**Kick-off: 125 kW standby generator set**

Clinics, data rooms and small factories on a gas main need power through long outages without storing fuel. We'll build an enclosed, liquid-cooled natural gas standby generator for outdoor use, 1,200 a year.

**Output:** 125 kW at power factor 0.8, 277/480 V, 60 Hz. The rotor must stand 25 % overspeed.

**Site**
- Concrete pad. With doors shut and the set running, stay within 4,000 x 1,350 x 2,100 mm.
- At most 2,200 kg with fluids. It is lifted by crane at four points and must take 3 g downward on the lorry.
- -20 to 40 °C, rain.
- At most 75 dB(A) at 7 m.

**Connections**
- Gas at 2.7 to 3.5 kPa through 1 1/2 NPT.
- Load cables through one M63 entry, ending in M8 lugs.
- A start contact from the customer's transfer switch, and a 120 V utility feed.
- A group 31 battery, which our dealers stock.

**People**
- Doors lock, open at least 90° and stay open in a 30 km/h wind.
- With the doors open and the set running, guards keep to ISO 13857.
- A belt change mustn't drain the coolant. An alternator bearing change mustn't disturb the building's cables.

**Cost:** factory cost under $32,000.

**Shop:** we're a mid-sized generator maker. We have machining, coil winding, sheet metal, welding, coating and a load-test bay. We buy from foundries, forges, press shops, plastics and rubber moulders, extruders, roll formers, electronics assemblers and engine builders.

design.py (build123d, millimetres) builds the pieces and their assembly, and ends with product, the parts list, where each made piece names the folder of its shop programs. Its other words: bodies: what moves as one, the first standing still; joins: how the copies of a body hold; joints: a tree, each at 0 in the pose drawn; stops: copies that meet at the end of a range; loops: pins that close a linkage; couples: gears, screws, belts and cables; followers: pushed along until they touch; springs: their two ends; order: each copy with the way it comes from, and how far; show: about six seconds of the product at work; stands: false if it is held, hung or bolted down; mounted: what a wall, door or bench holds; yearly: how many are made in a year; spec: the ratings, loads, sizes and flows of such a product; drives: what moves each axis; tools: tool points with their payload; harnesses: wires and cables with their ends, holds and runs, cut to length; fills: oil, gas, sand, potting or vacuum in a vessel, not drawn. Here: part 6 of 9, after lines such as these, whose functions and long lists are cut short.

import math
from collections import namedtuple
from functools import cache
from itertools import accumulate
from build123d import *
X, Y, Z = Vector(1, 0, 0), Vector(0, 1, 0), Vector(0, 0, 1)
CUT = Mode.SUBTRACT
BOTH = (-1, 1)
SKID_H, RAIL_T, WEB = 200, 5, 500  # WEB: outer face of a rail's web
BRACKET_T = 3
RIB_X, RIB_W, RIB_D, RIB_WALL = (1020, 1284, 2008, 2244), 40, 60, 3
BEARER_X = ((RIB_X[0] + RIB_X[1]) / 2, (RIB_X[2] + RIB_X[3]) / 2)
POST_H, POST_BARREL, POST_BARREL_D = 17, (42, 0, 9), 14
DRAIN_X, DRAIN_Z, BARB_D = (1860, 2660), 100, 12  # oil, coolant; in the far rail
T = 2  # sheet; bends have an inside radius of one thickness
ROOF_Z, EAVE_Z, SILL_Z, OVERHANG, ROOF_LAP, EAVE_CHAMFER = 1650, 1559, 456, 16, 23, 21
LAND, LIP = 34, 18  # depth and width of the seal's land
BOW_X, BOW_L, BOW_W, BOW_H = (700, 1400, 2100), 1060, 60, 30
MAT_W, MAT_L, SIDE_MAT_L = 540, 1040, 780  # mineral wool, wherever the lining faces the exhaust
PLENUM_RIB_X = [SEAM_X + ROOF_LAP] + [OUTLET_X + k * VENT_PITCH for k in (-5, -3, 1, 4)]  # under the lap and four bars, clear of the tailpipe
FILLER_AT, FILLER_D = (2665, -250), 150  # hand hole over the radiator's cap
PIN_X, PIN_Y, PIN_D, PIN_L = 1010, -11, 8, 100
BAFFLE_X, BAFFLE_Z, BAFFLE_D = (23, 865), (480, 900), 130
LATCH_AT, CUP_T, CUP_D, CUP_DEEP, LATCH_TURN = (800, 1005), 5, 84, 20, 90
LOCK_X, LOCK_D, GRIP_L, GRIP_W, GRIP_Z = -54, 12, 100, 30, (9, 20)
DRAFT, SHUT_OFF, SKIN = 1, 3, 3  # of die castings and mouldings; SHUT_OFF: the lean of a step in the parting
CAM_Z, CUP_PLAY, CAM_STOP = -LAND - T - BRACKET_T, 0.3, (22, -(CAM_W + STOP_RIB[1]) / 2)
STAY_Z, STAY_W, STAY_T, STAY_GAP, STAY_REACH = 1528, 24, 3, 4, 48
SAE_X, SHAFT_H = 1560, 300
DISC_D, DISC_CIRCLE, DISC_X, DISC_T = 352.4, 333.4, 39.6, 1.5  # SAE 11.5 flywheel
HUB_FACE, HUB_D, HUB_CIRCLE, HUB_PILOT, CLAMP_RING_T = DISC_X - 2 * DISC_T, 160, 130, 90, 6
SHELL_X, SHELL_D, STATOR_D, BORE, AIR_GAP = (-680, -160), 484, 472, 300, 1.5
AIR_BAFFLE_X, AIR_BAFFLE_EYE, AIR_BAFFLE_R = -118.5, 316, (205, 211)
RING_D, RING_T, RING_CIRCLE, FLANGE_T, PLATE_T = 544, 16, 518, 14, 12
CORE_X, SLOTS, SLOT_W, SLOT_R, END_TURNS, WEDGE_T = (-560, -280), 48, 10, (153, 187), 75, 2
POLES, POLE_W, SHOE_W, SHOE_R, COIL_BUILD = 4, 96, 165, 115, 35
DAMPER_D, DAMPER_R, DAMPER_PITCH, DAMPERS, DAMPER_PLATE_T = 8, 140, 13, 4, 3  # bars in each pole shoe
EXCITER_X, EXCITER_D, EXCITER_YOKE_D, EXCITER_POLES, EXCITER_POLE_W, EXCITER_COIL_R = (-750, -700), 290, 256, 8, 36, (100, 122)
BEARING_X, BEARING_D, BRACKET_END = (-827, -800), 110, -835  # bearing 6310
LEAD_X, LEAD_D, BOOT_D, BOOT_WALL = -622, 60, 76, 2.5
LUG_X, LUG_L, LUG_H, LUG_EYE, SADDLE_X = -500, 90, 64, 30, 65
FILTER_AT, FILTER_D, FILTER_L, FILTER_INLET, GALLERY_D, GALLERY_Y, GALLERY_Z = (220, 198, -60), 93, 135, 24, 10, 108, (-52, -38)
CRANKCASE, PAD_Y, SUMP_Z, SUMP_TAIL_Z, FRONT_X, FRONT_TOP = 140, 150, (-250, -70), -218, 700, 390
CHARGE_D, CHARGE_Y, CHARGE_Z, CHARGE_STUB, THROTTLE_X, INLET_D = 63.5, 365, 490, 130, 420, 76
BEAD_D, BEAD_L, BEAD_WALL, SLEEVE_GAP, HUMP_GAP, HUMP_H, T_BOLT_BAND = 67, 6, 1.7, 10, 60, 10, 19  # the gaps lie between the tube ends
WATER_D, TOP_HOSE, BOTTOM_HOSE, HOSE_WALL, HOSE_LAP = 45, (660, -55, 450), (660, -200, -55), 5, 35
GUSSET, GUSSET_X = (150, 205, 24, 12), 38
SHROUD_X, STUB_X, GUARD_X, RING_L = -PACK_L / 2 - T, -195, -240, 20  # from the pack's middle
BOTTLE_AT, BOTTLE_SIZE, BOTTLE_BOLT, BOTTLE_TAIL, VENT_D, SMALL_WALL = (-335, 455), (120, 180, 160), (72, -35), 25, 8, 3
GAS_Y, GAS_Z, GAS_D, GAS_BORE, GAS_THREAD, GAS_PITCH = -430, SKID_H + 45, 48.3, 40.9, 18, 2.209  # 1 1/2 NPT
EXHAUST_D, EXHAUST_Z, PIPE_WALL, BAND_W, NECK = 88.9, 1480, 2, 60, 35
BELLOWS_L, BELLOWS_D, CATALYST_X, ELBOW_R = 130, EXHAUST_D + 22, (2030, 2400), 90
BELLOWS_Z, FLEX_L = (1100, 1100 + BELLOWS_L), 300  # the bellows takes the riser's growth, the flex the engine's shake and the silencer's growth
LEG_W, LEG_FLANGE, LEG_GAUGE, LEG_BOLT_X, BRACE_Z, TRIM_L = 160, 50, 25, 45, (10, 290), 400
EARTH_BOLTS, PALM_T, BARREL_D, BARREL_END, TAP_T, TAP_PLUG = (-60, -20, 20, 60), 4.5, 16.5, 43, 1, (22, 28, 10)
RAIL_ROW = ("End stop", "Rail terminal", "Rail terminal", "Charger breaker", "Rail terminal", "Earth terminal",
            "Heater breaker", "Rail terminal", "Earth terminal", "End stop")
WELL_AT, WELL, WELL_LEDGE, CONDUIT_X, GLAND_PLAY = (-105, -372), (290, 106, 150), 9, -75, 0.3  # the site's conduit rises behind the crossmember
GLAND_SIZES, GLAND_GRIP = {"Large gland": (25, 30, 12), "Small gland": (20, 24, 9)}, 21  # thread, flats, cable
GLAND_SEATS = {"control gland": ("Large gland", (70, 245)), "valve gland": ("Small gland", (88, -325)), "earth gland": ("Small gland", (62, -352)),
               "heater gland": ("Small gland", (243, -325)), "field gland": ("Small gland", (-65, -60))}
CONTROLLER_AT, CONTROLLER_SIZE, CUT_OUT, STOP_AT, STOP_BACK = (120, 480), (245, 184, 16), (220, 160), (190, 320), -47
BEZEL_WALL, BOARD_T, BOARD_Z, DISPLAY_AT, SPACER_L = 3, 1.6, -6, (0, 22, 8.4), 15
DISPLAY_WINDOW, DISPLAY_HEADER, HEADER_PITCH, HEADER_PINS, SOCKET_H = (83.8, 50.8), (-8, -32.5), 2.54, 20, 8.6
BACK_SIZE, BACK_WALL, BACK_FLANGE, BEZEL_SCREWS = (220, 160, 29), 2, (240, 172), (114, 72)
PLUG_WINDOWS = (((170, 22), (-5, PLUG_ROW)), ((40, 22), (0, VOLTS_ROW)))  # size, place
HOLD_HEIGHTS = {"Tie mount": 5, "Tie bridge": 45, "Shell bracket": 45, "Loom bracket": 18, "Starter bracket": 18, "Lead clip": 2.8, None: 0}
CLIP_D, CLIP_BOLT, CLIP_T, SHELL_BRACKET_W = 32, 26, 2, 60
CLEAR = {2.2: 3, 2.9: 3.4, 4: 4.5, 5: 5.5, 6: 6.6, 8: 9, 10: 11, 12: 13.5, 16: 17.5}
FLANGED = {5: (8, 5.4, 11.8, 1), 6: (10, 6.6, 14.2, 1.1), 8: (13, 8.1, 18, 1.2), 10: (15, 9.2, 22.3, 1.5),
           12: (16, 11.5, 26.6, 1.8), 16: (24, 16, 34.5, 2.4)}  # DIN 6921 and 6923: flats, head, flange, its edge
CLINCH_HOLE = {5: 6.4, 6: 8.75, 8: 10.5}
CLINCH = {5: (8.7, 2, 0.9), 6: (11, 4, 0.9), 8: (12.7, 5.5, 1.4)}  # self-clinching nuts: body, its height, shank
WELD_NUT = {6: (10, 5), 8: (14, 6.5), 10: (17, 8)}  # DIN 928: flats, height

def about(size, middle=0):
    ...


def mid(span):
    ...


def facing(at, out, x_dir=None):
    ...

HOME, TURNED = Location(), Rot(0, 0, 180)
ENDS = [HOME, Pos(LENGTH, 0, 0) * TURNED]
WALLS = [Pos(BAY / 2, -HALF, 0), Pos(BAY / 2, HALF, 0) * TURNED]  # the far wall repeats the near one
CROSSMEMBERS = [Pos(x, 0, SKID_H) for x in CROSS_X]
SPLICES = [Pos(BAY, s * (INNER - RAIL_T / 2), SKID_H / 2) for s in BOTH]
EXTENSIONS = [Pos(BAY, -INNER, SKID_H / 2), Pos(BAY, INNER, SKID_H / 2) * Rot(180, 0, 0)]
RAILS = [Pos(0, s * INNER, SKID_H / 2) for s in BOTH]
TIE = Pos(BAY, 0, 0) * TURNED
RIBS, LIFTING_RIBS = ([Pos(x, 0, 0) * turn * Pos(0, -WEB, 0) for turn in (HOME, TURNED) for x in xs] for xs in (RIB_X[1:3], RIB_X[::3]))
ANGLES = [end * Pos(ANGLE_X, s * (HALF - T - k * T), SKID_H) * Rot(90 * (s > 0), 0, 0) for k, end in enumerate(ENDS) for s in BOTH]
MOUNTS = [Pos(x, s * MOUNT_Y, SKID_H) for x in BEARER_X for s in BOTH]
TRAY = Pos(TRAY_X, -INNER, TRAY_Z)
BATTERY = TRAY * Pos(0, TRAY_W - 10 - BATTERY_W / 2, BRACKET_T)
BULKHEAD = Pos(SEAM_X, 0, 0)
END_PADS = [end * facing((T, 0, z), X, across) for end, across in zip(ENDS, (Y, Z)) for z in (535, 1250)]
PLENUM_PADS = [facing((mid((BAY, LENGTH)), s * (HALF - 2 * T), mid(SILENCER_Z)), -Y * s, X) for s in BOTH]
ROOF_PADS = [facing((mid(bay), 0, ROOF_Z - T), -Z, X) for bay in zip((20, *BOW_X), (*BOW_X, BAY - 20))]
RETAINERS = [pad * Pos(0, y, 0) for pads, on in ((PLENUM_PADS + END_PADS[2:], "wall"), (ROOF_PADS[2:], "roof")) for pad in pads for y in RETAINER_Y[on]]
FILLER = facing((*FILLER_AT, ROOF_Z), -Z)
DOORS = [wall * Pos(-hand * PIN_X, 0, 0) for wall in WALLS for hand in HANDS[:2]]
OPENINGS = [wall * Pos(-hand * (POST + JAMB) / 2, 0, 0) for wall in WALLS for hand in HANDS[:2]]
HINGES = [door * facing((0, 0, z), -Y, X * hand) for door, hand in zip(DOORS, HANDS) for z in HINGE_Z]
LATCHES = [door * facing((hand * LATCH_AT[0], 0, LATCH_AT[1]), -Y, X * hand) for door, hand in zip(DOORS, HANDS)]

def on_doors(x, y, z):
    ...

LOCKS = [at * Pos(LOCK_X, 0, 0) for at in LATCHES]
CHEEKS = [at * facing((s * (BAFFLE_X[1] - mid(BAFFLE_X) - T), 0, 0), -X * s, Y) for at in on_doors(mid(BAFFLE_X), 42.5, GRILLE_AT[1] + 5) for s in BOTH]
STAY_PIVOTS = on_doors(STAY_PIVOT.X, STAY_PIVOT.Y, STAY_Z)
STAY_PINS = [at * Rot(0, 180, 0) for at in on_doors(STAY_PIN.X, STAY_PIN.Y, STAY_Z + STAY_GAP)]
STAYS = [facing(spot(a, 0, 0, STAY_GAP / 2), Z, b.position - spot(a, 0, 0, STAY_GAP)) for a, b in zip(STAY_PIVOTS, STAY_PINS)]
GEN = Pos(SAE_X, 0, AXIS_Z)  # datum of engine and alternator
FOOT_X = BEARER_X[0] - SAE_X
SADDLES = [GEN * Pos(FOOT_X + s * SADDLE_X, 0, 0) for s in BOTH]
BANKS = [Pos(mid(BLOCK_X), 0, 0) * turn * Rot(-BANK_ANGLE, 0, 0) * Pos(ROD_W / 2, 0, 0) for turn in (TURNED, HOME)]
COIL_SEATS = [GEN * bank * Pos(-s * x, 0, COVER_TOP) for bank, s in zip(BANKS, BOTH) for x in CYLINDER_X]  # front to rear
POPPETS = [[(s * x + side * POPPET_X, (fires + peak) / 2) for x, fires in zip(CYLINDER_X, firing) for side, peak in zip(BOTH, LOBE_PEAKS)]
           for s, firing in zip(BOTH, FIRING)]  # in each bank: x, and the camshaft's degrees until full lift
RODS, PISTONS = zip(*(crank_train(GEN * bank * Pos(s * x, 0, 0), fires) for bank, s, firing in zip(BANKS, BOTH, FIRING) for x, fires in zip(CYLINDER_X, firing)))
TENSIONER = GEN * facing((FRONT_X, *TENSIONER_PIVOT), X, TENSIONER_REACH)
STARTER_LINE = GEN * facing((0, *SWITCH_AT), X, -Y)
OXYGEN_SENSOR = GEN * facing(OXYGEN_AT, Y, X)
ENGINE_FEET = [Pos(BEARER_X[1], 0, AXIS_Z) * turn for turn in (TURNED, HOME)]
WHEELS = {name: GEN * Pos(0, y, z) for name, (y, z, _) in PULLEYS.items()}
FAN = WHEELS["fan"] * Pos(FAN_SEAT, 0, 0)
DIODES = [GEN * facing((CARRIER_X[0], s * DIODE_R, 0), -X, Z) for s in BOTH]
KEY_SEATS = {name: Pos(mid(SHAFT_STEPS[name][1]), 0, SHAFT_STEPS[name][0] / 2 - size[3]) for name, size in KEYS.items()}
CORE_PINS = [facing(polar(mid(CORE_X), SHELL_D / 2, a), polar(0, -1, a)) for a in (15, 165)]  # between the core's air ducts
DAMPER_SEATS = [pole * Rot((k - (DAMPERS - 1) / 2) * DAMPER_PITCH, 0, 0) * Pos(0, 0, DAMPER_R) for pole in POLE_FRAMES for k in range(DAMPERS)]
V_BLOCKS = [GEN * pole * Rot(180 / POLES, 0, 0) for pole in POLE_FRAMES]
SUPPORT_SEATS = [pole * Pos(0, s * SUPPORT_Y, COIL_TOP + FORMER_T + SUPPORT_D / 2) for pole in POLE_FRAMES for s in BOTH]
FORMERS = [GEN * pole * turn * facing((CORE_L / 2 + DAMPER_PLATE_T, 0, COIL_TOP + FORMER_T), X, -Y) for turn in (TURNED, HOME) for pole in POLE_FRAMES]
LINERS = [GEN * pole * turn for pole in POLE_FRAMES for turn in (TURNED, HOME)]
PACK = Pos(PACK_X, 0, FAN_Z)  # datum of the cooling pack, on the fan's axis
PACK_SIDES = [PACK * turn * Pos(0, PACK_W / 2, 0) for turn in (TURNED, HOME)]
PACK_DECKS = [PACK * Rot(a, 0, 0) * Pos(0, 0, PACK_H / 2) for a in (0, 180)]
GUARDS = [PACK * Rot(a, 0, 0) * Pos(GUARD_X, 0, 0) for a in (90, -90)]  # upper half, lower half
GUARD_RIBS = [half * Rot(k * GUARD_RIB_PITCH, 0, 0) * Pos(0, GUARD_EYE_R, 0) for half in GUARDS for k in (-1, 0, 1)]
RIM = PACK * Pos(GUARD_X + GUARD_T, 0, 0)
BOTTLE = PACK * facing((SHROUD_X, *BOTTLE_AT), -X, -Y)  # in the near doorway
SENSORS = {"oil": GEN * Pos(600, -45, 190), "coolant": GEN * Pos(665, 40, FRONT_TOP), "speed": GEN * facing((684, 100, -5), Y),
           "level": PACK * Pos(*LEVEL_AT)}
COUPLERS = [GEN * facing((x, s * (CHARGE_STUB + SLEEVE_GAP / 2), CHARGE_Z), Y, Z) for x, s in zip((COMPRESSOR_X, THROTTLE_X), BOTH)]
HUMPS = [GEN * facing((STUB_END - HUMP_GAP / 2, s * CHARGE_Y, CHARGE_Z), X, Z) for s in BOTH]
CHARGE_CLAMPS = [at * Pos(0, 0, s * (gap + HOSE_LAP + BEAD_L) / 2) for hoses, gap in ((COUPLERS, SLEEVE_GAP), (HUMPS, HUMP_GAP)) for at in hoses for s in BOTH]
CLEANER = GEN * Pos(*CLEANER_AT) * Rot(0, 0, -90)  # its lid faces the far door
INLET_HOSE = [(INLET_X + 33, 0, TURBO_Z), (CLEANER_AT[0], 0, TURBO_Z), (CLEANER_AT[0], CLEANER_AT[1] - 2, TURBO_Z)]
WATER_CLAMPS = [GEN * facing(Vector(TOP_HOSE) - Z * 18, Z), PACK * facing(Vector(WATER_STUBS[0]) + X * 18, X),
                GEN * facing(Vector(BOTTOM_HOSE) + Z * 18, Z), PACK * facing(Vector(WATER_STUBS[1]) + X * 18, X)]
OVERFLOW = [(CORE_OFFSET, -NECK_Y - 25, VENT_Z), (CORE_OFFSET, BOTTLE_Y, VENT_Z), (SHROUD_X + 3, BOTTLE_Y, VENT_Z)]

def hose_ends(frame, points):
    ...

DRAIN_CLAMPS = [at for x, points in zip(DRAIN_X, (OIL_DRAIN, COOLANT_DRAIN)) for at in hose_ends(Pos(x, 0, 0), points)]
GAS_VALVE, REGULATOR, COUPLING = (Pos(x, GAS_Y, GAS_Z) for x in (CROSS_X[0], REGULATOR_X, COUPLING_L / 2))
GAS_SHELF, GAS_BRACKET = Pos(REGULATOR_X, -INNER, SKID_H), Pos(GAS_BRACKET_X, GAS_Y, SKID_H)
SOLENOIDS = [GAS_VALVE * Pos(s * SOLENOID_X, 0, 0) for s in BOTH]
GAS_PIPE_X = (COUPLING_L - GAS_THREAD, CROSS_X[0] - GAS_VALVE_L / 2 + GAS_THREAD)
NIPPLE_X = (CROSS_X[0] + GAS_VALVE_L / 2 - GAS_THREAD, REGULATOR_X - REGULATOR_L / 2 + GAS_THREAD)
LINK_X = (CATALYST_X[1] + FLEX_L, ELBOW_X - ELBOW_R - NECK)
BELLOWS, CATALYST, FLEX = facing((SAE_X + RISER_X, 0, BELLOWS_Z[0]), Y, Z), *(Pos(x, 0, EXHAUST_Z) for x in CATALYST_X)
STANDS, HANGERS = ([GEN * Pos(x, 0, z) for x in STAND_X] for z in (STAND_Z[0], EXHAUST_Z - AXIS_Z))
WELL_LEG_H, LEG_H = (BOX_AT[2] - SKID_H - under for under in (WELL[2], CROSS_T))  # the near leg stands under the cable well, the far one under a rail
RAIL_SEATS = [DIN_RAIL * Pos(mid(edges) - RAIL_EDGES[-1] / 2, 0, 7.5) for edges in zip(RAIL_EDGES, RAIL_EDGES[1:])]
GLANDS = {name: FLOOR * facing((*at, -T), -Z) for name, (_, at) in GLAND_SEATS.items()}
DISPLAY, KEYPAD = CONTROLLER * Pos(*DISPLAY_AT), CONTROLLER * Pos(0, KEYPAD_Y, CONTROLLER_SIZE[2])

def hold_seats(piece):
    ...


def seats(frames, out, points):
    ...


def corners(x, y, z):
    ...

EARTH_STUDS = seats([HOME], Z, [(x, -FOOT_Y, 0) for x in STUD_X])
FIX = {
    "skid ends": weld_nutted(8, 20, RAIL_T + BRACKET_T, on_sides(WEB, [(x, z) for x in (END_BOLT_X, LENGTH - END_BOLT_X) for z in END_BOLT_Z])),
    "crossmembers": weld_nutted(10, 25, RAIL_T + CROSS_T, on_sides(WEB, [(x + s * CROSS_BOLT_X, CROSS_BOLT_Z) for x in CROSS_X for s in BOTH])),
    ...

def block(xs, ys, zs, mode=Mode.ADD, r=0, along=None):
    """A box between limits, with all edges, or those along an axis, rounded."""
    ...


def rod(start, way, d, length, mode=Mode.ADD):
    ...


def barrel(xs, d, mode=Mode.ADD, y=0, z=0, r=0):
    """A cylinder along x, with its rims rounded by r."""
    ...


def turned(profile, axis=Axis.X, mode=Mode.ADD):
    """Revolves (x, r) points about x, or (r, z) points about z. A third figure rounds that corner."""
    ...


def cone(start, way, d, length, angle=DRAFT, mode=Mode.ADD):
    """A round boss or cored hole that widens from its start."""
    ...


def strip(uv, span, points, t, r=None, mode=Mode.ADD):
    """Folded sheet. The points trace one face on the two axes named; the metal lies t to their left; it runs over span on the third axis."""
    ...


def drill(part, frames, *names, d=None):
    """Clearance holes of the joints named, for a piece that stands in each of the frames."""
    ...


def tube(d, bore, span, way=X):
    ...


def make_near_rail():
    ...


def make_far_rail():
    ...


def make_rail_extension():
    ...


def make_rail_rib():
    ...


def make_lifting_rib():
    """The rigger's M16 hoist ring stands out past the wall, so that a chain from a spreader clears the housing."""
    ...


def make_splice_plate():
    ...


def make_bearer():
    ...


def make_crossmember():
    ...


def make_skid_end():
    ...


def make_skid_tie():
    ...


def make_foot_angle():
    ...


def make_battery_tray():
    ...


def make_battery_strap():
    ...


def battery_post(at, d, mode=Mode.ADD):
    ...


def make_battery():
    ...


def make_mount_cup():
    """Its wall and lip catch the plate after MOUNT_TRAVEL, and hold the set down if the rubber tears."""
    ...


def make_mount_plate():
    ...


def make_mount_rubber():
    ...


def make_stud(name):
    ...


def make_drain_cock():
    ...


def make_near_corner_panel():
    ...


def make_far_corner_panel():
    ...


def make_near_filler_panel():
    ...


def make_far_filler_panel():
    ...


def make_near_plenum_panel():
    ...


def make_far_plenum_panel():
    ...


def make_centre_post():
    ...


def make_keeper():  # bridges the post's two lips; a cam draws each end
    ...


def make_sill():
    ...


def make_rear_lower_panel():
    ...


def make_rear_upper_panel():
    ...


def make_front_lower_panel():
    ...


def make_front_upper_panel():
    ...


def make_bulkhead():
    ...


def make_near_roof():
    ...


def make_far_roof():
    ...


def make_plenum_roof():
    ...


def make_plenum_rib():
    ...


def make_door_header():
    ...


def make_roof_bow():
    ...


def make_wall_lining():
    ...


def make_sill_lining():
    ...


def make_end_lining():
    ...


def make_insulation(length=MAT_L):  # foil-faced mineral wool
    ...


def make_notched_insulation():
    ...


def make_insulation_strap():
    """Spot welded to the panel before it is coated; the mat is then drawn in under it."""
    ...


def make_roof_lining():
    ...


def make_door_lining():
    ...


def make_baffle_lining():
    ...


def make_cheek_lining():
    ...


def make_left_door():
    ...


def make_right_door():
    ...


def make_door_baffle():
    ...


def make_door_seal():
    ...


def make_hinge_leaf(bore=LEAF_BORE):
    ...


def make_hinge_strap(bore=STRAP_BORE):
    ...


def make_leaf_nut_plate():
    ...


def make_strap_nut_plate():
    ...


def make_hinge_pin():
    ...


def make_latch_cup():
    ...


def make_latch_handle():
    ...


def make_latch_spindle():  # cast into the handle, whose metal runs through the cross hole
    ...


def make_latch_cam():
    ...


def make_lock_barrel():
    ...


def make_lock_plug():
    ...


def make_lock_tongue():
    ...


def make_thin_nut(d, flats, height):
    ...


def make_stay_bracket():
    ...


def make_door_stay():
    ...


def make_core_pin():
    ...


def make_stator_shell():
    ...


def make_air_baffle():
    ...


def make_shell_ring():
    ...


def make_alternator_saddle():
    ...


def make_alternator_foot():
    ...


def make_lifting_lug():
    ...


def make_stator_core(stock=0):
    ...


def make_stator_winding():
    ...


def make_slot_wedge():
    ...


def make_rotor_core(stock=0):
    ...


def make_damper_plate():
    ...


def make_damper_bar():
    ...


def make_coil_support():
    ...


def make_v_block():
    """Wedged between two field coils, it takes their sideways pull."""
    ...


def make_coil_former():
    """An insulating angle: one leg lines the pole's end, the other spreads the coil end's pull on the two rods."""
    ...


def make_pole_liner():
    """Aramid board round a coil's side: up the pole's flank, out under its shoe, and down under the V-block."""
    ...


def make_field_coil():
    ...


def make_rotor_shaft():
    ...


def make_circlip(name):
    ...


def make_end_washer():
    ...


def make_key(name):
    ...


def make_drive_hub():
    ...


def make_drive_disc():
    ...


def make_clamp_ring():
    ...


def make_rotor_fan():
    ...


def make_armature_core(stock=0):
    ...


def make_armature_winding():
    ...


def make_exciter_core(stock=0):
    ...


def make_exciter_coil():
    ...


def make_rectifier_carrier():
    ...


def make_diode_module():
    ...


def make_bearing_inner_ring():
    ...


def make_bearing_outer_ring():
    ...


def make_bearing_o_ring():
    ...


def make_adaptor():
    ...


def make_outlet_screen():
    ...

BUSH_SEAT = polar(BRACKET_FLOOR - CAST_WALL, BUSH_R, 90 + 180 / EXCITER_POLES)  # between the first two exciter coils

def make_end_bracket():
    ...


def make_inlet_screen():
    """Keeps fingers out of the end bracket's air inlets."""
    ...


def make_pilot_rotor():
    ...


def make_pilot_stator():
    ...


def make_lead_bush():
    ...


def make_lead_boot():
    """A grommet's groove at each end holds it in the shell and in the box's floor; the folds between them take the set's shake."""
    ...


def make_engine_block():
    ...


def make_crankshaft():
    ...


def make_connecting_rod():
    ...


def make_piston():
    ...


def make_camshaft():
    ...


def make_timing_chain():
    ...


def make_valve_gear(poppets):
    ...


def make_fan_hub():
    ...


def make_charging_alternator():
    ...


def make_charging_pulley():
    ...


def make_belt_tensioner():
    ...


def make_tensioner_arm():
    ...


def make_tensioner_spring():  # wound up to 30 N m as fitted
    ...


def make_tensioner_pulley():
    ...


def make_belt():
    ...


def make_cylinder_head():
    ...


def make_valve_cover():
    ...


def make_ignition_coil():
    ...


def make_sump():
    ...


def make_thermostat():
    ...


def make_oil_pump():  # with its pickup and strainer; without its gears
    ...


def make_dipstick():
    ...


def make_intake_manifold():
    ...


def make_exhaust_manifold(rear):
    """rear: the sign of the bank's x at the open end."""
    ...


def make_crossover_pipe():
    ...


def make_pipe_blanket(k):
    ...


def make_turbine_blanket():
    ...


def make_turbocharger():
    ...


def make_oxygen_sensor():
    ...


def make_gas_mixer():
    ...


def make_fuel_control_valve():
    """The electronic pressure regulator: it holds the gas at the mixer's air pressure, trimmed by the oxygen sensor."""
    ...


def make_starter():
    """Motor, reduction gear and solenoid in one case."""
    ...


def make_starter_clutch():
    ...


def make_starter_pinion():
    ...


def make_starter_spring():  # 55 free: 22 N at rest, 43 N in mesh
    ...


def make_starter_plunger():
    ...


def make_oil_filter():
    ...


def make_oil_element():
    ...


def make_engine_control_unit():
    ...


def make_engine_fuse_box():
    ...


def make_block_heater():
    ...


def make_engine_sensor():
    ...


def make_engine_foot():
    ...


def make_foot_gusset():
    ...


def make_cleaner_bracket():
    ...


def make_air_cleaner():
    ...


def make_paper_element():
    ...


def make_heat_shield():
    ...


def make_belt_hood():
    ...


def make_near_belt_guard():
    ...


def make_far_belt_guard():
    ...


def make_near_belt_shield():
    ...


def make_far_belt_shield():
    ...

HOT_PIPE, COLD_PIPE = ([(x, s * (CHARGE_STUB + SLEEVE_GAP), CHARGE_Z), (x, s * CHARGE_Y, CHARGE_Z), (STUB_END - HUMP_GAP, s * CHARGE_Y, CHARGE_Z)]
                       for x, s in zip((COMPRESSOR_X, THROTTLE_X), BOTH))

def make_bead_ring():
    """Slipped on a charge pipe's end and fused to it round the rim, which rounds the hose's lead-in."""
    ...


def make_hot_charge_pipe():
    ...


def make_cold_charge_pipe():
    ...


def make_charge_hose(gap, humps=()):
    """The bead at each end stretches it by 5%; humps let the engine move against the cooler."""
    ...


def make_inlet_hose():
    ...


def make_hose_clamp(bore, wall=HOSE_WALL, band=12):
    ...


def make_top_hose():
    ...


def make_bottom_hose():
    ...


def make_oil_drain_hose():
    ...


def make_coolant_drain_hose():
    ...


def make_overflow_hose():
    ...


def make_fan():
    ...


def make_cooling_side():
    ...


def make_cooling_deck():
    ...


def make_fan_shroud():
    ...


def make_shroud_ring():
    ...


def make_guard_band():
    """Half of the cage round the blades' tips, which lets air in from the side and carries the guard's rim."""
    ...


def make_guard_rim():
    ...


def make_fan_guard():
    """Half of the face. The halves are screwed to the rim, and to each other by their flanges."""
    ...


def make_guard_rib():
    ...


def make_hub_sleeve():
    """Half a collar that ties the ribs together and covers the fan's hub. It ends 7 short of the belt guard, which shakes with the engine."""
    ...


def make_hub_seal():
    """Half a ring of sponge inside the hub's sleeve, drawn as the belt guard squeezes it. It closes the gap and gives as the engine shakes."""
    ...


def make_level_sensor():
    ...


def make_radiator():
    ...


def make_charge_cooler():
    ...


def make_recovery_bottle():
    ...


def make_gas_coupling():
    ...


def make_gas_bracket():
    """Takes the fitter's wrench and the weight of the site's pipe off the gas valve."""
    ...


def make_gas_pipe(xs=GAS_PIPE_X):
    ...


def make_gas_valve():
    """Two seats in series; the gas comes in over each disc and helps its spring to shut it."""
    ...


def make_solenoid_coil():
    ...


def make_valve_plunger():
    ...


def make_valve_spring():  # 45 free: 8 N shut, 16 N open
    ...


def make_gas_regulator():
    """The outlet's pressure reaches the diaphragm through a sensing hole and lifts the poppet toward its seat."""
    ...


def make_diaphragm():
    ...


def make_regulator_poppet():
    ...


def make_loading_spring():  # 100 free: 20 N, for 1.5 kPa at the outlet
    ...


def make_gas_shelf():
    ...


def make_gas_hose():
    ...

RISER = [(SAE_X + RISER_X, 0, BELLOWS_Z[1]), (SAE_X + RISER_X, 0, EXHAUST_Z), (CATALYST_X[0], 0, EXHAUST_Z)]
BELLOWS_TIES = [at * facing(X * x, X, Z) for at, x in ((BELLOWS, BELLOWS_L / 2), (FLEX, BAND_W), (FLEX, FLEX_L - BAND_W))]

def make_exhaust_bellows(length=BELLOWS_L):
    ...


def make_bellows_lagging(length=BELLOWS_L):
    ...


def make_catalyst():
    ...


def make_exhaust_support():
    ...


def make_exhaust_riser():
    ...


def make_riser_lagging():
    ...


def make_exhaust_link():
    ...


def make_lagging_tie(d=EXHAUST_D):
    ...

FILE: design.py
def make_controller_back():
    w, h, d = BACK_SIZE
    with BuildPart() as room:
        with BuildSketch():
            RectangleRounded(w - 2 * BACK_WALL, h - 2 * BACK_WALL, 5)
        extrude(amount=d - BACK_WALL, taper=1.5 * DRAFT)
        fillet(room.edges().group_by(Axis.Z)[-1], BACK_WALL)
    with BuildPart() as part:
        for size, r, top in (((w, h), 5 + BACK_WALL, d), (BACK_FLANGE, 6, BACK_WALL)):
            with BuildSketch():
                RectangleRounded(*size, r)
            extrude(amount=top, taper=1.5 * DRAFT)
        fillet(part.edges().group_by(Axis.Z)[-1], 2 * BACK_WALL)
        fillet(part.faces().filter_by(Plane.XY).sort_by(Axis.Z)[1].inner_wires()[0].edges(), BACK_WALL / 2)
        add(room.part, mode=CUT)
        with BuildSketch(Plane.XY.offset(d - BACK_WALL)):
            for size, at in PLUG_WINDOWS:
                with Locations(at):
                    RectangleRounded(*size, 2)
            with GridLocations(16, 0, 11, 1):
                SlotOverall(50, 3, rotation=90)
        extrude(amount=BACK_WALL, taper=3 * DRAFT, mode=CUT)
        for at in corners(*BEZEL_SCREWS, 0):
            cone(at, Z, CLEAR[FIX["bezel"].d], BACK_WALL, mode=CUT)
    return part.part


def make_display():
    with BuildPart() as part:
        block(about(93), about(70), (-BOARD_T, 0))
        block(about(83), about(50), (0, 7.6))
        block(about(72), about(40), (7.1, 7.6), CUT)
        block(about(HEADER_PINS * HEADER_PITCH, DISPLAY_HEADER[0]), about(HEADER_PITCH, DISPLAY_HEADER[1]),
              (0, BOARD_Z + BOARD_T + SOCKET_H - DISPLAY_AT[2]))  # its pin header, down to the board's socket
        drill(part, [DISPLAY], "display")
    return part.part


def make_keypad():
    with BuildPart() as part:
        block(about(200), about(40), (0, 1), r=5, along=Axis.Z)
        for k in range(-2, 3):
            rod((38 * k, 0, 0), Z, 22, 2)
    return part.part


def make_stop_button_body():
    with BuildPart() as part:
        rod((0, 0, 0), Z, 29.5, 11)
        rod((0, 0, 0), -Z, 22, 13)
        rod((0, 0, 5), Z, 18.3, 6, CUT)
    return part.part


def make_stop_button_head():
    with BuildPart() as part:
        rod((0, 0, 20), Z, 40, 19)
        fillet(part.edges().group_by(Axis.Z)[-1], 9.5)
        rod((0, 0, 10), Z, 18, 12)
    return part.part


def make_stop_button_nut():
    return tube(29, 22, (-T - 6, -T), Z)


def make_stop_button_contacts():
    with BuildPart() as part:
        block(about(29.5), about(29.5), (-19, -13), r=2, along=Axis.Z)
        for s in BOTH:
            block(about(9.7, s * 5), about(38), (STOP_BACK, -19))
    return part.part


# ---------------------------------------------------------------- What holds and ends the harnesses
def make_tie_mount():
    top = HOLD_HEIGHTS["Tie mount"]
    with BuildPart() as part:
        block(about(19), about(19), (0, 2), r=2, along=Axis.Z)
        block(about(10), about(8), (0, top))
        block(about(5.5), about(8), (2, top - 1.2), CUT)
    return part.part


def make_tie_bridge(height):
    with BuildPart() as part:
        block(about(24), about(BRACKET_T), (0, height))
        fillet(part.edges().filter_by(Axis.Y).group_by(Axis.Z)[-1], 4)
        with BuildSketch(Plane.XZ):
            with Locations((0, height - 6)):
                SlotOverall(12, 4)
        extrude(amount=BRACKET_T, both=True, mode=CUT)
    return part.part


def make_shell_bracket(height):
    with BuildPart() as part:
        strip("xz", about(SHELL_BRACKET_W), [(-26, -BRACKET_T), (-26, height), (12, height)], -BRACKET_T)
        barrel(about(60), SHELL_D, CUT, z=-SHELL_D / 2)
        fillet(part.edges().filter_by(Axis.Z).group_by(Axis.X)[-1], 4)
        with BuildSketch(Plane.XY.offset(height)):  # a neck for the tie
            with GridLocations(0, SHELL_BRACKET_W, 1, 2):
                SlotOverall(SHELL_BRACKET_W - 10, 8, rotation=90)
        extrude(amount=-BRACKET_T, mode=CUT)
    return part.part


def make_lead_clip():
    axis = CLIP_D / 2 + HOLD_HEIGHTS["Lead clip"]
    with BuildPart() as part:
        barrel(about(17), 2 * axis, z=axis, r=1)
        block(about(15), (0, CLIP_BOLT + 8), (0, CLIP_T))
        barrel(about(17), CLIP_D, CUT, z=axis)
        rod((0, CLIP_BOLT, 0), Z, CLEAR[6], CLIP_T, CUT)
    return part.part


def make_edge_trim():
    """Covers the edge of the near leg that the gas valves' wires go round."""
    zs = about(TRIM_L, WELL_LEG_H / 2)
    with BuildPart() as part:
        block(about(BRACKET_T + 3), (-8, 2), zs, r=1, along=Axis.Z)
        block(about(BRACKET_T - 0.4), (-8, 0), zs, CUT)
    return part.part


def make_gland(d, flats, cable):
    with BuildPart() as part:
        turned([(d / 2 - 2.5, -9), (d / 2, -9), (d / 2, 0), (flats / 2 - 1, 0), (flats / 2 - 1, GLAND_GRIP + 6, 4), (cable / 2, GLAND_GRIP + 6),
                (cable / 2, GLAND_GRIP - 6), (d / 2 - 2.5, GLAND_GRIP - 6)], Axis.Z)
        for z, height in ((0, 6), (10, 11)):  # body and dome nut
            with BuildSketch(Plane.XY.offset(z)):
                RegularPolygon(flats / 2, 6, major_radius=False)
                Circle(d / 2, mode=CUT)
            extrude(amount=height)
    return part.part


def make_blind_grommet(d, sheet):
    r = (d + GLAND_PLAY) / 2
    with BuildPart() as part:
        turned([(0, -2), (r + 3, -2, 1), (r + 3, 0), (r, 0), (r, sheet), (r + 1, sheet), (r - 1, sheet + 3), (r - 4, sheet + 3), (r - 4, 0), (0, 0)], Axis.Z)
    return part.part


def make_cable_lug():
    with BuildPart() as part:
        block(about(23), (-11, 14), (0, PALM_T), r=4, along=Axis.Z)
        block(about(BARREL_D - 2), (0, 24), (0, PALM_T))
        rod((0, BARREL_END, BARREL_D / 2), -Y, BARREL_D, 26)
        rod((0, BARREL_END, BARREL_D / 2), -Y, 11.5, 1, CUT)  # lug M8, crimped solid on 70 mm2
        Hole(8.4 / 2)
    return part.part


def make_post_clamp(d):
    with BuildPart() as part:
        rod((0, 0, 1), Z, d + 10, POST_H - 2)
        block((-26, 0), about(14), (2, POST_H - 2), r=2)
        rod((-19, -13, POST_H / 2), Y, 10, 26)  # pinch bolt
        rod(POST_BARREL, -X, POST_BARREL_D, POST_BARREL[0])
        rod(POST_BARREL, -X, 10, 1, CUT)  # crimped solid on 50 mm2
        battery_post((0, 0, 0), d, CUT)
        block((-14, 0), about(2), (0, POST_H), CUT)
    return part.part


def make_post_boot():
    x, _, z = POST_BARREL
    with BuildPart() as part:
        block((-31, 22), about(38), (-POST_H, POST_H + 5), r=6)
        split(bisect_by=Plane.XY.offset(0.5))
        barrel((18, x - 2), 16.5, z=z)
        block((-29, 20), about(34), (-POST_H, POST_H + 3), CUT, 4)
        barrel((0, x), POST_BARREL_D - 0.5, CUT, z=z)  # its sleeve stretches over the clamp's barrel
    return part.part


# ---------------------------------------------------------------- Fasteners
def flanged_hexagon(d, height):
    flats, _, rim, edge = FLANGED[d]
    with BuildSketch() as hexagon:
        RegularPolygon(flats / 2, 6, major_radius=False)
    extrude(hexagon.sketch, height)
    turned([(0, 0), (rim / 2, 0), (rim / 2, edge), (0.6 * flats, 1.6 * edge), (0, 1.6 * edge)], Axis.Z)


def shank(d, length):
    turned([(0, 0), (d / 2, 0), (d / 2, 0.12 * d - length), (0.4 * d, -length), (0, -length)], Axis.Z)


def hex_socket(flats, top, depth):
    with BuildSketch(Plane.XY.offset(top)) as hexagon:
        RegularPolygon(flats / 2, 6, major_radius=False)
    extrude(hexagon.sketch, -depth, mode=CUT)


def make_bolt(d, length):
    with BuildPart() as part:
        flanged_hexagon(d, FLANGED[d][1])
        shank(d, length)
    return part.part


def make_washer_bolt(d, length):
    flats, _, rim, _ = FLANGED[d]
    with BuildPart() as part:
        turned([(0, 0), (rim / 2, 0), (rim / 2, 0.2 * d), (flats / 2, 0.25 * d), (0, 0.25 * d)], Axis.Z)
        with BuildSketch():
            RegularPolygon(flats / 2, 6, major_radius=False)
        extrude(amount=0.9 * d)
        shank(d, length)
    return part.part


def make_nut(d):
    with BuildPart() as part:
        flanged_hexagon(d, d)
        Hole(d / 2)
    return part.part


def make_button_screw(d, length):
    with BuildPart() as part:
        turned([(0, 0), (0.95 * d, 0), (0.95 * d, 0.08 * d), (0.75 * d, 0.35 * d), (0.4 * d, 0.55 * d), (0, 0.55 * d)], Axis.Z)
        shank(d, length)
        hex_socket(0.6 * d, 0.55 * d, 0.4 * d)
    return part.part


def make_cap_screw(d, length):
    with BuildPart() as part:
        rod((0, 0, 0), Z, 1.5 * d + 1, d)
        shank(d, length)
        hex_socket(0.8 * d, d, d / 2)
    return part.part


def make_pan_screw(d, length):
    with BuildPart() as part:
        turned([(0, 0), (0.95 * d, 0), (0.95 * d, 0.45 * d), (0.6 * d, 0.8 * d), (0, 0.8 * d)], Axis.Z)
        shank(d, length)
        for a, b in ((d, d / 5), (d / 5, d)):
            block(about(a), about(b), (0.4 * d, d), CUT)
    return part.part


def make_shoulder_screw():
    with BuildPart() as part:
        rod((0, 0, 0), Z, PIN_D, STAY_GAP)
        rod((0, 0, STAY_GAP), Z, 13, 5.5)
        shank(6, 11)
        hex_socket(4, STAY_GAP + 5.5, 3)
    return part.part

def make_clinch_nut(d):
    body, height, shank_length = CLINCH[d]
    with BuildPart() as part:
        rod((0, 0, 0), Z, body, height)
        rod((0, 0, 0), -Z, CLINCH_HOLE[d], shank_length)
        Hole(d / 2)
    return part.part


def make_weld_nut(d):
    flats, height = WELD_NUT[d]
    with BuildPart() as part:
        block(about(flats), about(flats), (0, height))
        chamfer(part.edges().filter_by(Axis.Z), flats / 10)
        Hole(d / 2)
    return part.part


# ---------------------------------------------------------------- Assembly
def copies(piece, places):
    return [place * piece for place in places]


def round_shaft(count, x=0):
    return [GEN * Pos(x, 0, 0) * Rot(360 * k / count, 0, 0) for k in range(count)]


def on_rail(piece):
    return [at for at, other in zip(RAIL_SEATS, RAIL_ROW) if other == piece]


def gland_seats(piece):
    return [GLANDS[name] for name, (other, _) in GLAND_SEATS.items() if other == piece]


if __name__ == "__main__":
    assembly = Compound(children=[
        RAILS[0] * make_near_rail(),  # Near rail-1
        RAILS[1] * make_far_rail(),  # Far rail-1
        *copies(make_rail_extension(), EXTENSIONS),  # Rail extension
        *copies(make_rail_rib(), [at * Pos(0, -6 - RIB_D / 2, RAIL_T) for at in RIBS]),  # Rail rib
        *copies(make_lifting_rib(), [at * Pos(0, 0, SKID_H / 2) for at in LIFTING_RIBS]),  # Lifting rib
        *copies(make_splice_plate(), SPLICES),  # Splice plate
        *copies(make_bearer(), [Pos(x, 0, SKID_H) for x in BEARER_X]),  # Bearer
        *copies(make_crossmember(), CROSSMEMBERS),  # Crossmember
        *copies(make_skid_end(), ENDS),  # Skid end
        TIE * make_skid_tie(),  # Skid tie-1
        *copies(make_foot_angle(), ANGLES),  # Foot angle
        *copies(make_stud("earth studs"), EARTH_STUDS),  # Earth stud
        *copies(make_drain_cock(), FIX["drains"].seats),  # Drain cock
        TRAY * make_battery_tray(),  # Battery tray-1
        BATTERY * make_battery(),  # Battery-1
        BATTERY * make_battery_strap(),  # Battery strap-1
        *copies(make_mount_cup(), MOUNTS),  # Mount cup
        *copies(make_mount_plate(), FIX["mounts above"].seats),  # Mount plate
        *copies(make_mount_rubber(), MOUNTS),  # Mount rubber

        WALLS[0] * make_near_corner_panel(),  # Near corner panel-1
        WALLS[1] * make_far_corner_panel(),  # Far corner panel-1
        WALLS[0] * make_near_filler_panel(),  # Near filler panel-1
        WALLS[1] * make_far_filler_panel(),  # Far filler panel-1
        WALLS[0] * make_near_plenum_panel(),  # Near plenum panel-1
        WALLS[1] * make_far_plenum_panel(),  # Far plenum panel-1
        *copies(make_centre_post(), WALLS),  # Centre post
        *copies(make_keeper(), [wall * Pos(0, LAND + T, LATCH_AT[1]) for wall in WALLS]),  # Keeper
        *copies(make_sill(), WALLS),  # Sill
        ENDS[0] * make_rear_lower_panel(),  # Rear lower panel-1
        ENDS[0] * make_rear_upper_panel(),  # Rear upper panel-1
        ENDS[1] * make_front_lower_panel(),  # Front lower panel-1
        ENDS[1] * make_front_upper_panel(),  # Front upper panel-1
        BULKHEAD * make_bulkhead(),  # Bulkhead-1
        HOME * make_near_roof(),  # Near roof-1
        HOME * make_far_roof(),  # Far roof-1
        HOME * make_plenum_roof(),  # Plenum roof-1
        *copies(make_plenum_rib(), [Pos(x, 0, ROOF_Z - 2 * T) for x in PLENUM_RIB_X]),  # Plenum rib
        FILLER * make_blind_grommet(FILLER_D, T),  # Filler plug-1
        *copies(make_door_header(), [at * Pos(0, 0, EAVE_Z) for at in OPENINGS]),  # Door header
        *copies(make_roof_bow(), [Pos(x, 0, ROOF_Z - T) for x in BOW_X]),  # Roof bow
        *copies(make_wall_lining(), [wall * facing((s * 1212, T, 920), Y, X) for wall in WALLS for s in BOTH]),  # Wall lining
        *copies(make_sill_lining(), [at * facing((0, 0, 335), Y, X) for at in OPENINGS]),  # Sill lining
        *copies(make_end_lining(), END_PADS[:2]),  # End lining
        *copies(make_roof_lining(), ROOF_PADS[:2]),  # Roof lining
        *copies(make_insulation(SIDE_MAT_L), PLENUM_PADS),  # Plenum insulation
        *copies(make_insulation(), END_PADS[2:] + ROOF_PADS[2:3]),  # Insulation mat
        ROOF_PADS[3] * make_notched_insulation(),  # Notched insulation-1
        *copies(make_insulation_strap(), RETAINERS),  # Insulation strap

        *copies(make_left_door(), DOORS[0::2]),  # Left door
        *copies(make_right_door(), DOORS[1::2]),  # Right door
        *copies(make_door_baffle(), on_doors(mid(BAFFLE_X), BAFFLE_D, mid(BAFFLE_Z))),  # Door baffle
        *copies(make_baffle_lining(), [at * Rot(90, 0, 0) for at in on_doors(mid(BAFFLE_X), BAFFLE_D - T, mid(BAFFLE_Z))]),  # Baffle lining
        *copies(make_cheek_lining(), CHEEKS),  # Cheek lining
        *copies(make_door_lining(), [at * Rot(-90, 0, 0) for at in on_doors(370, T, 1190)]),  # Door lining
        *copies(make_door_seal(), [at * Pos(0, LAND, mid((SILL_Z, EAVE_Z))) for at in OPENINGS]),  # Door seal
        *copies(make_hinge_leaf(), HINGES),  # Hinge leaf
        *copies(make_hinge_strap(), HINGES),  # Hinge strap
        *copies(make_hinge_pin(), seats(HINGES, Y, [(0, -PIN_L / 2, -PIN_Y)])),  # Hinge pin
        *copies(make_leaf_nut_plate(), HINGES),  # Leaf nut plate
        *copies(make_strap_nut_plate(), HINGES),  # Strap nut plate
        *copies(make_latch_cup(), LATCHES),  # Latch cup
        *copies(make_latch_handle(), LATCHES),  # Latch handle
        *copies(make_latch_spindle(), LATCHES),  # Latch spindle
        *copies(make_latch_cam(), [at * Pos(0, 0, CAM_Z) for at in LATCHES]),  # Latch cam
        *copies(make_lock_barrel(), LOCKS),  # Lock barrel
        *copies(make_lock_plug(), LOCKS),  # Lock plug
        *copies(make_lock_tongue(), LOCKS),  # Lock tongue
        *copies(make_thin_nut(LOCK_D, 17, 4), seats(LOCKS, -Z, [(0, 0, -T)])),  # Lock nut
        *copies(make_stay_bracket(), STAY_PIVOTS + STAY_PINS),  # Stay bracket
        *copies(make_door_stay(), STAYS),  # Door stay

        GEN * make_stator_shell(),  # Stator shell-1
        *copies(make_shell_ring(), [GEN * Pos(x, 0, 0) * turn * Pos(-RING_T / 2, 0, 0) for x, turn in zip(SHELL_X, (TURNED, HOME))]),  # Shell ring
        *copies(make_alternator_saddle(), SADDLES),  # Alternator saddle
        GEN * Pos(FOOT_X, 0, -SHAFT_H) * make_alternator_foot(),  # Alternator foot-1
        GEN * Pos(LUG_X, 0, SHELL_D / 2) * make_lifting_lug(),  # Lifting lug-1
        GEN * make_stator_core(),  # Stator core-1
        *copies(make_core_pin(), [GEN * at for at in CORE_PINS]),  # Core pin
        GEN * make_stator_winding(),  # Stator winding-1
        GEN * facing((AIR_BAFFLE_X, 0, 0), -X) * make_air_baffle(),  # Air baffle-1
        *copies(make_slot_wedge(), round_shaft(SLOTS, mid(CORE_X))),  # Slot wedge
        GEN * make_rotor_shaft(),  # Rotor shaft-1
        GEN * make_rotor_core(),  # Rotor core-1
        *copies(make_damper_plate(), [GEN * Pos(x + s * DAMPER_PLATE_T / 2, 0, 0) for x, s in zip(CORE_X, BOTH)]),  # Damper plate
        *copies(make_damper_bar(), [GEN * at for at in DAMPER_SEATS]),  # Damper bar
        *copies(make_coil_support(), [GEN * at for at in SUPPORT_SEATS]),  # Coil support
        *copies(make_coil_former(), FORMERS),  # Coil former
        *copies(make_pole_liner(), LINERS),  # Pole liner
        *copies(make_field_coil(), round_shaft(POLES, mid(CORE_X))[0::2]),  # Field coil
        *copies(make_field_coil(), round_shaft(POLES, mid(CORE_X))[1::2]),  # Reverse field coil
        *copies(make_v_block(), V_BLOCKS),  # V block
        GEN * KEY_SEATS["hub"] * make_key("hub"),  # Hub key-1
        GEN * KEY_SEATS["core"] * make_key("core"),  # Rotor key-1
        GEN * KEY_SEATS["fan"] * make_key("fan"),  # Fan key-1
        GEN * KEY_SEATS["exciter"] * make_key("exciter"),  # Exciter key-1
        GEN * make_drive_hub(),  # Drive hub-1
        *copies(make_drive_disc(), [GEN * Pos(HUB_FACE + k * DISC_T, 0, 0) for k in range(2)]),  # Drive disc
        GEN * Pos(DISC_X, 0, 0) * make_clamp_ring(),  # Clamp ring-1
        GEN * make_rotor_fan(),  # Rotor fan-1
        GEN * make_armature_core(),  # Armature core-1
        GEN * make_armature_winding(),  # Armature winding-1
        GEN * make_exciter_core(),  # Exciter core-1
        *copies(make_exciter_coil(), round_shaft(EXCITER_POLES, mid(EXCITER_X))[0::2]),  # Exciter coil
        *copies(make_exciter_coil(), round_shaft(EXCITER_POLES, mid(EXCITER_X))[1::2]),  # Reverse exciter coil
        GEN * make_rectifier_carrier(),  # Rectifier carrier-1
        DIODES[0] * make_diode_module(),  # Reverse diode module-1
        DIODES[1] * make_diode_module(),  # Forward diode module-1
        GEN * facing((BEARING_X[0], 0, 0), X) * make_bearing_inner_ring(),  # Bearing inner ring-1
        GEN * facing((BEARING_X[0], 0, 0), X) * make_bearing_outer_ring(),  # Bearing outer ring-1
        GEN * facing((mid(BEARING_X), 0, 0), X) * make_bearing_o_ring(),  # Bearing O-ring-1
        GEN * make_circlip("bearing"),  # Bearing circlip-1
        GEN * make_circlip("carrier"),  # Carrier circlip-1
        GEN * make_adaptor(),  # Adaptor-1
        *copies(make_outlet_screen(), round_shaft(2)),  # Outlet screen
        GEN * make_end_bracket(),  # End bracket-1
        GEN * Pos(SHELL_X[0] - FLANGE_T, 0, 0) * make_inlet_screen(),  # Inlet screen-1
        GEN * make_pilot_rotor(),  # Pilot rotor-1
        GEN * make_end_washer(),  # End washer-1
        GEN * make_pilot_stator(),  # Pilot stator-1
        GEN * Pos(LEAD_X, 0, 0) * make_lead_boot(),  # Lead boot-1
        GEN * Pos(BUSH_SEAT) * make_lead_bush(),  # Lead bush-1

        GEN * make_engine_block(),  # Engine block-1
        GEN * make_crankshaft(),  # Crankshaft-1
        *copies(make_connecting_rod(), RODS),  # Connecting rod
        *copies(make_piston(), PISTONS),  # Piston
        GEN * make_camshaft(),  # Camshaft-1
        GEN * make_timing_chain(),  # Timing chain-1
        GEN * BANKS[0] * make_valve_gear(POPPETS[0]),  # Near valve gear-1
        GEN * BANKS[1] * make_valve_gear(POPPETS[1]),  # Far valve gear-1
        *copies(make_cylinder_head(), [GEN * bank for bank in BANKS]),  # Cylinder head
        *copies(make_valve_cover(), [GEN * bank for bank in BANKS]),  # Valve cover
        *copies(make_ignition_coil(), COIL_SEATS),  # Ignition coil
        GEN * BANKS[0] * make_exhaust_manifold(1),  # Near exhaust manifold-1
        GEN * BANKS[1] * make_exhaust_manifold(-1),  # Far exhaust manifold-1
        *copies(make_heat_shield(), [GEN * bank for bank in BANKS]),  # Heat shield
        GEN * make_sump(),  # Sump-1
        GEN * make_oil_pump(),  # Oil pump-1
        GEN * Pos(*FILTER_AT) * make_oil_element(),  # Oil element-1
        GEN * Pos(*TOP_HOSE[:2], FRONT_TOP) * make_thermostat(),  # Thermostat-1
        GEN * make_dipstick(),  # Dipstick-1
        GEN * make_intake_manifold(),  # Intake manifold-1
        GEN * make_crossover_pipe(),  # Crossover pipe-1
        GEN * make_pipe_blanket(0),  # Near pipe blanket-1
        GEN * make_pipe_blanket(1),  # Far pipe blanket-1
        GEN * make_turbocharger(),  # Turbocharger-1
        GEN * make_turbine_blanket(),  # Turbine blanket-1
        OXYGEN_SENSOR * make_oxygen_sensor(),  # Oxygen sensor-1
        GEN * make_gas_mixer(),  # Gas mixer-1
        GEN * make_fuel_control_valve(),  # Fuel control valve-1
        GEN * make_starter(),  # Starter-1
        STARTER_LINE * make_starter_clutch(),  # Starter clutch-1
        STARTER_LINE * make_starter_pinion(),  # Starter pinion-1
        STARTER_LINE * make_starter_spring(),  # Starter spring-1
        STARTER_LINE * make_starter_plunger(),  # Starter plunger-1
        *copies(make_tie_bridge(HOLD_HEIGHTS["Starter bracket"]), hold_seats("Starter bracket")),  # Starter bracket
        GEN * make_oil_filter(),  # Oil filter-1
        GEN * make_engine_control_unit(),  # Engine control unit-1
        GEN * make_block_heater(),  # Block heater-1
        GEN * make_engine_fuse_box(),  # Engine fuse box-1
        *copies(make_engine_sensor(), list(SENSORS.values())[:3]),  # Engine sensor
        *copies(make_tie_bridge(HOLD_HEIGHTS["Loom bracket"]), hold_seats("Loom bracket")),  # Loom bracket
        WHEELS["fan"] * make_fan_hub(),  # Fan hub-1
        WHEELS["charging"] * make_charging_alternator(),  # Charging alternator-1
        WHEELS["charging"] * make_charging_pulley(),  # Charging pulley-1
        TENSIONER * make_belt_tensioner(),  # Belt tensioner-1
        TENSIONER * make_tensioner_arm(),  # Tensioner arm-1
        TENSIONER * make_tensioner_spring(),  # Tensioner spring-1
        WHEELS["tensioner"] * make_tensioner_pulley(),  # Tensioner pulley-1
        GEN * make_belt(),  # Belt-1
        *copies(make_engine_foot(), ENGINE_FEET),  # Engine foot
        *copies(make_foot_gusset(), [foot * Pos(s * GUSSET_X, PAD_Y + PLATE_T, PLATE_T - SHAFT_H) for foot in ENGINE_FEET for s in BOTH]),  # Foot gusset
        GEN * make_belt_hood(),  # Belt hood-1
        GEN * make_near_belt_guard(),  # Near belt guard-1
        GEN * make_far_belt_guard(),  # Far belt guard-1
        GEN * make_near_belt_shield(),  # Near belt shield-1
        GEN * make_far_belt_shield(),  # Far belt shield-1
        GEN * make_cleaner_bracket(),  # Cleaner bracket-1
        CLEANER * make_air_cleaner(),  # Air cleaner-1
        CLEANER * make_paper_element(),  # Paper element-1
        GEN * make_inlet_hose(),  # Inlet hose-1
        *copies(make_hose_clamp(INLET_D), hose_ends(GEN, INLET_HOSE)),  # Inlet clamp
        GEN * make_hot_charge_pipe(),  # Hot charge pipe-1
        GEN * make_cold_charge_pipe(),  # Cold charge pipe-1
        *copies(make_bead_ring(), [GEN * facing(end, Vector(pipe[1]) - Vector(end)) for pipe in (HOT_PIPE, COLD_PIPE) for end in pipe[::2]]),  # Bead ring
        *copies(make_charge_hose(SLEEVE_GAP), COUPLERS),  # Charge hose
        *copies(make_charge_hose(HUMP_GAP, about(HUMP_GAP / 2)), HUMPS),  # Hump hose
        *copies(make_hose_clamp(CHARGE_D, band=T_BOLT_BAND), CHARGE_CLAMPS),  # Charge clamp
        GEN * make_top_hose(),  # Top hose-1
        GEN * make_bottom_hose(),  # Bottom hose-1
        *copies(make_hose_clamp(WATER_D), WATER_CLAMPS),  # Coolant clamp
        Pos(DRAIN_X[0], 0, 0) * make_oil_drain_hose(),  # Oil drain hose-1
        Pos(DRAIN_X[1], 0, 0) * make_coolant_drain_hose(),  # Coolant drain hose-1
        *copies(make_hose_clamp(BARB_D, SMALL_WALL, 9), DRAIN_CLAMPS),  # Drain clamp
        PACK * make_overflow_hose(),  # Overflow hose-1
        *copies(make_hose_clamp(VENT_D, SMALL_WALL, 9), hose_ends(PACK, OVERFLOW)),  # Overflow clamp

        FAN * make_fan(),  # Fan-1
        *copies(make_cooling_side(), PACK_SIDES),  # Cooling side
        *copies(make_cooling_deck(), PACK_DECKS),  # Cooling deck
        PACK * make_fan_shroud(),  # Fan shroud-1
        PACK * Pos(SHROUD_X, 0, 0) * make_shroud_ring(),  # Shroud ring-1
        *copies(make_guard_band(), GUARDS),  # Guard band
        RIM * make_guard_rim(),  # Guard rim-1
        *copies(make_fan_guard(), GUARDS),  # Fan guard
        *copies(make_guard_rib(), GUARD_RIBS),  # Guard rib
        *copies(make_hub_sleeve(), GUARDS),  # Hub sleeve
        *copies(make_hub_seal(), GUARDS),  # Hub seal
        PACK * make_radiator(),  # Radiator-1
        SENSORS["level"] * make_level_sensor(),  # Level sensor-1
        PACK * make_charge_cooler(),  # Charge cooler-1
        BOTTLE * make_recovery_bottle(),  # Recovery bottle-1

        COUPLING * make_gas_coupling(),  # Gas coupling-1
        GAS_BRACKET * make_gas_bracket(),  # Gas bracket-1
        Pos(GAS_PIPE_X[0], GAS_Y, GAS_Z) * make_gas_pipe(),  # Gas pipe-1
        GAS_VALVE * make_gas_valve(),  # Gas valve-1
        *copies(make_valve_plunger(), SOLENOIDS),  # Valve plunger
        *copies(make_valve_spring(), SOLENOIDS),  # Valve spring
        *copies(make_solenoid_coil(), SOLENOIDS),  # Solenoid coil
        Pos(NIPPLE_X[0], GAS_Y, GAS_Z) * make_gas_pipe(NIPPLE_X),  # Gas nipple-1
        REGULATOR * make_gas_regulator(),  # Gas regulator-1
        REGULATOR * make_diaphragm(),  # Diaphragm-1
        REGULATOR * make_regulator_poppet(),  # Regulator poppet-1
        REGULATOR * make_loading_spring(),  # Loading spring-1
        GAS_SHELF * make_gas_shelf(),  # Gas shelf-1
        GEN * make_gas_hose(),  # Gas hose-1

        BELLOWS * make_exhaust_bellows(),  # Exhaust bellows-1
        FLEX * make_exhaust_bellows(FLEX_L),  # Exhaust flex-1
        BELLOWS * make_bellows_lagging(),  # Bellows lagging-1
        FLEX * make_bellows_lagging(FLEX_L),  # Flex lagging-1
        *copies(make_lagging_tie(BELLOWS_D), BELLOWS_TIES),  # Bellows tie
        Pos(*RISER[0]) * make_exhaust_riser(),  # Exhaust riser-1
        Pos(*RISER[0]) * make_riser_lagging(),  # Riser lagging-1
        CATALYST * make_catalyst(),  # Catalyst-1
        Pos(LINK_X[0], 0, EXHAUST_Z) * make_exhaust_link(),  # Exhaust link-1
        *copies(make_exhaust_support(), STANDS),  # Exhaust support
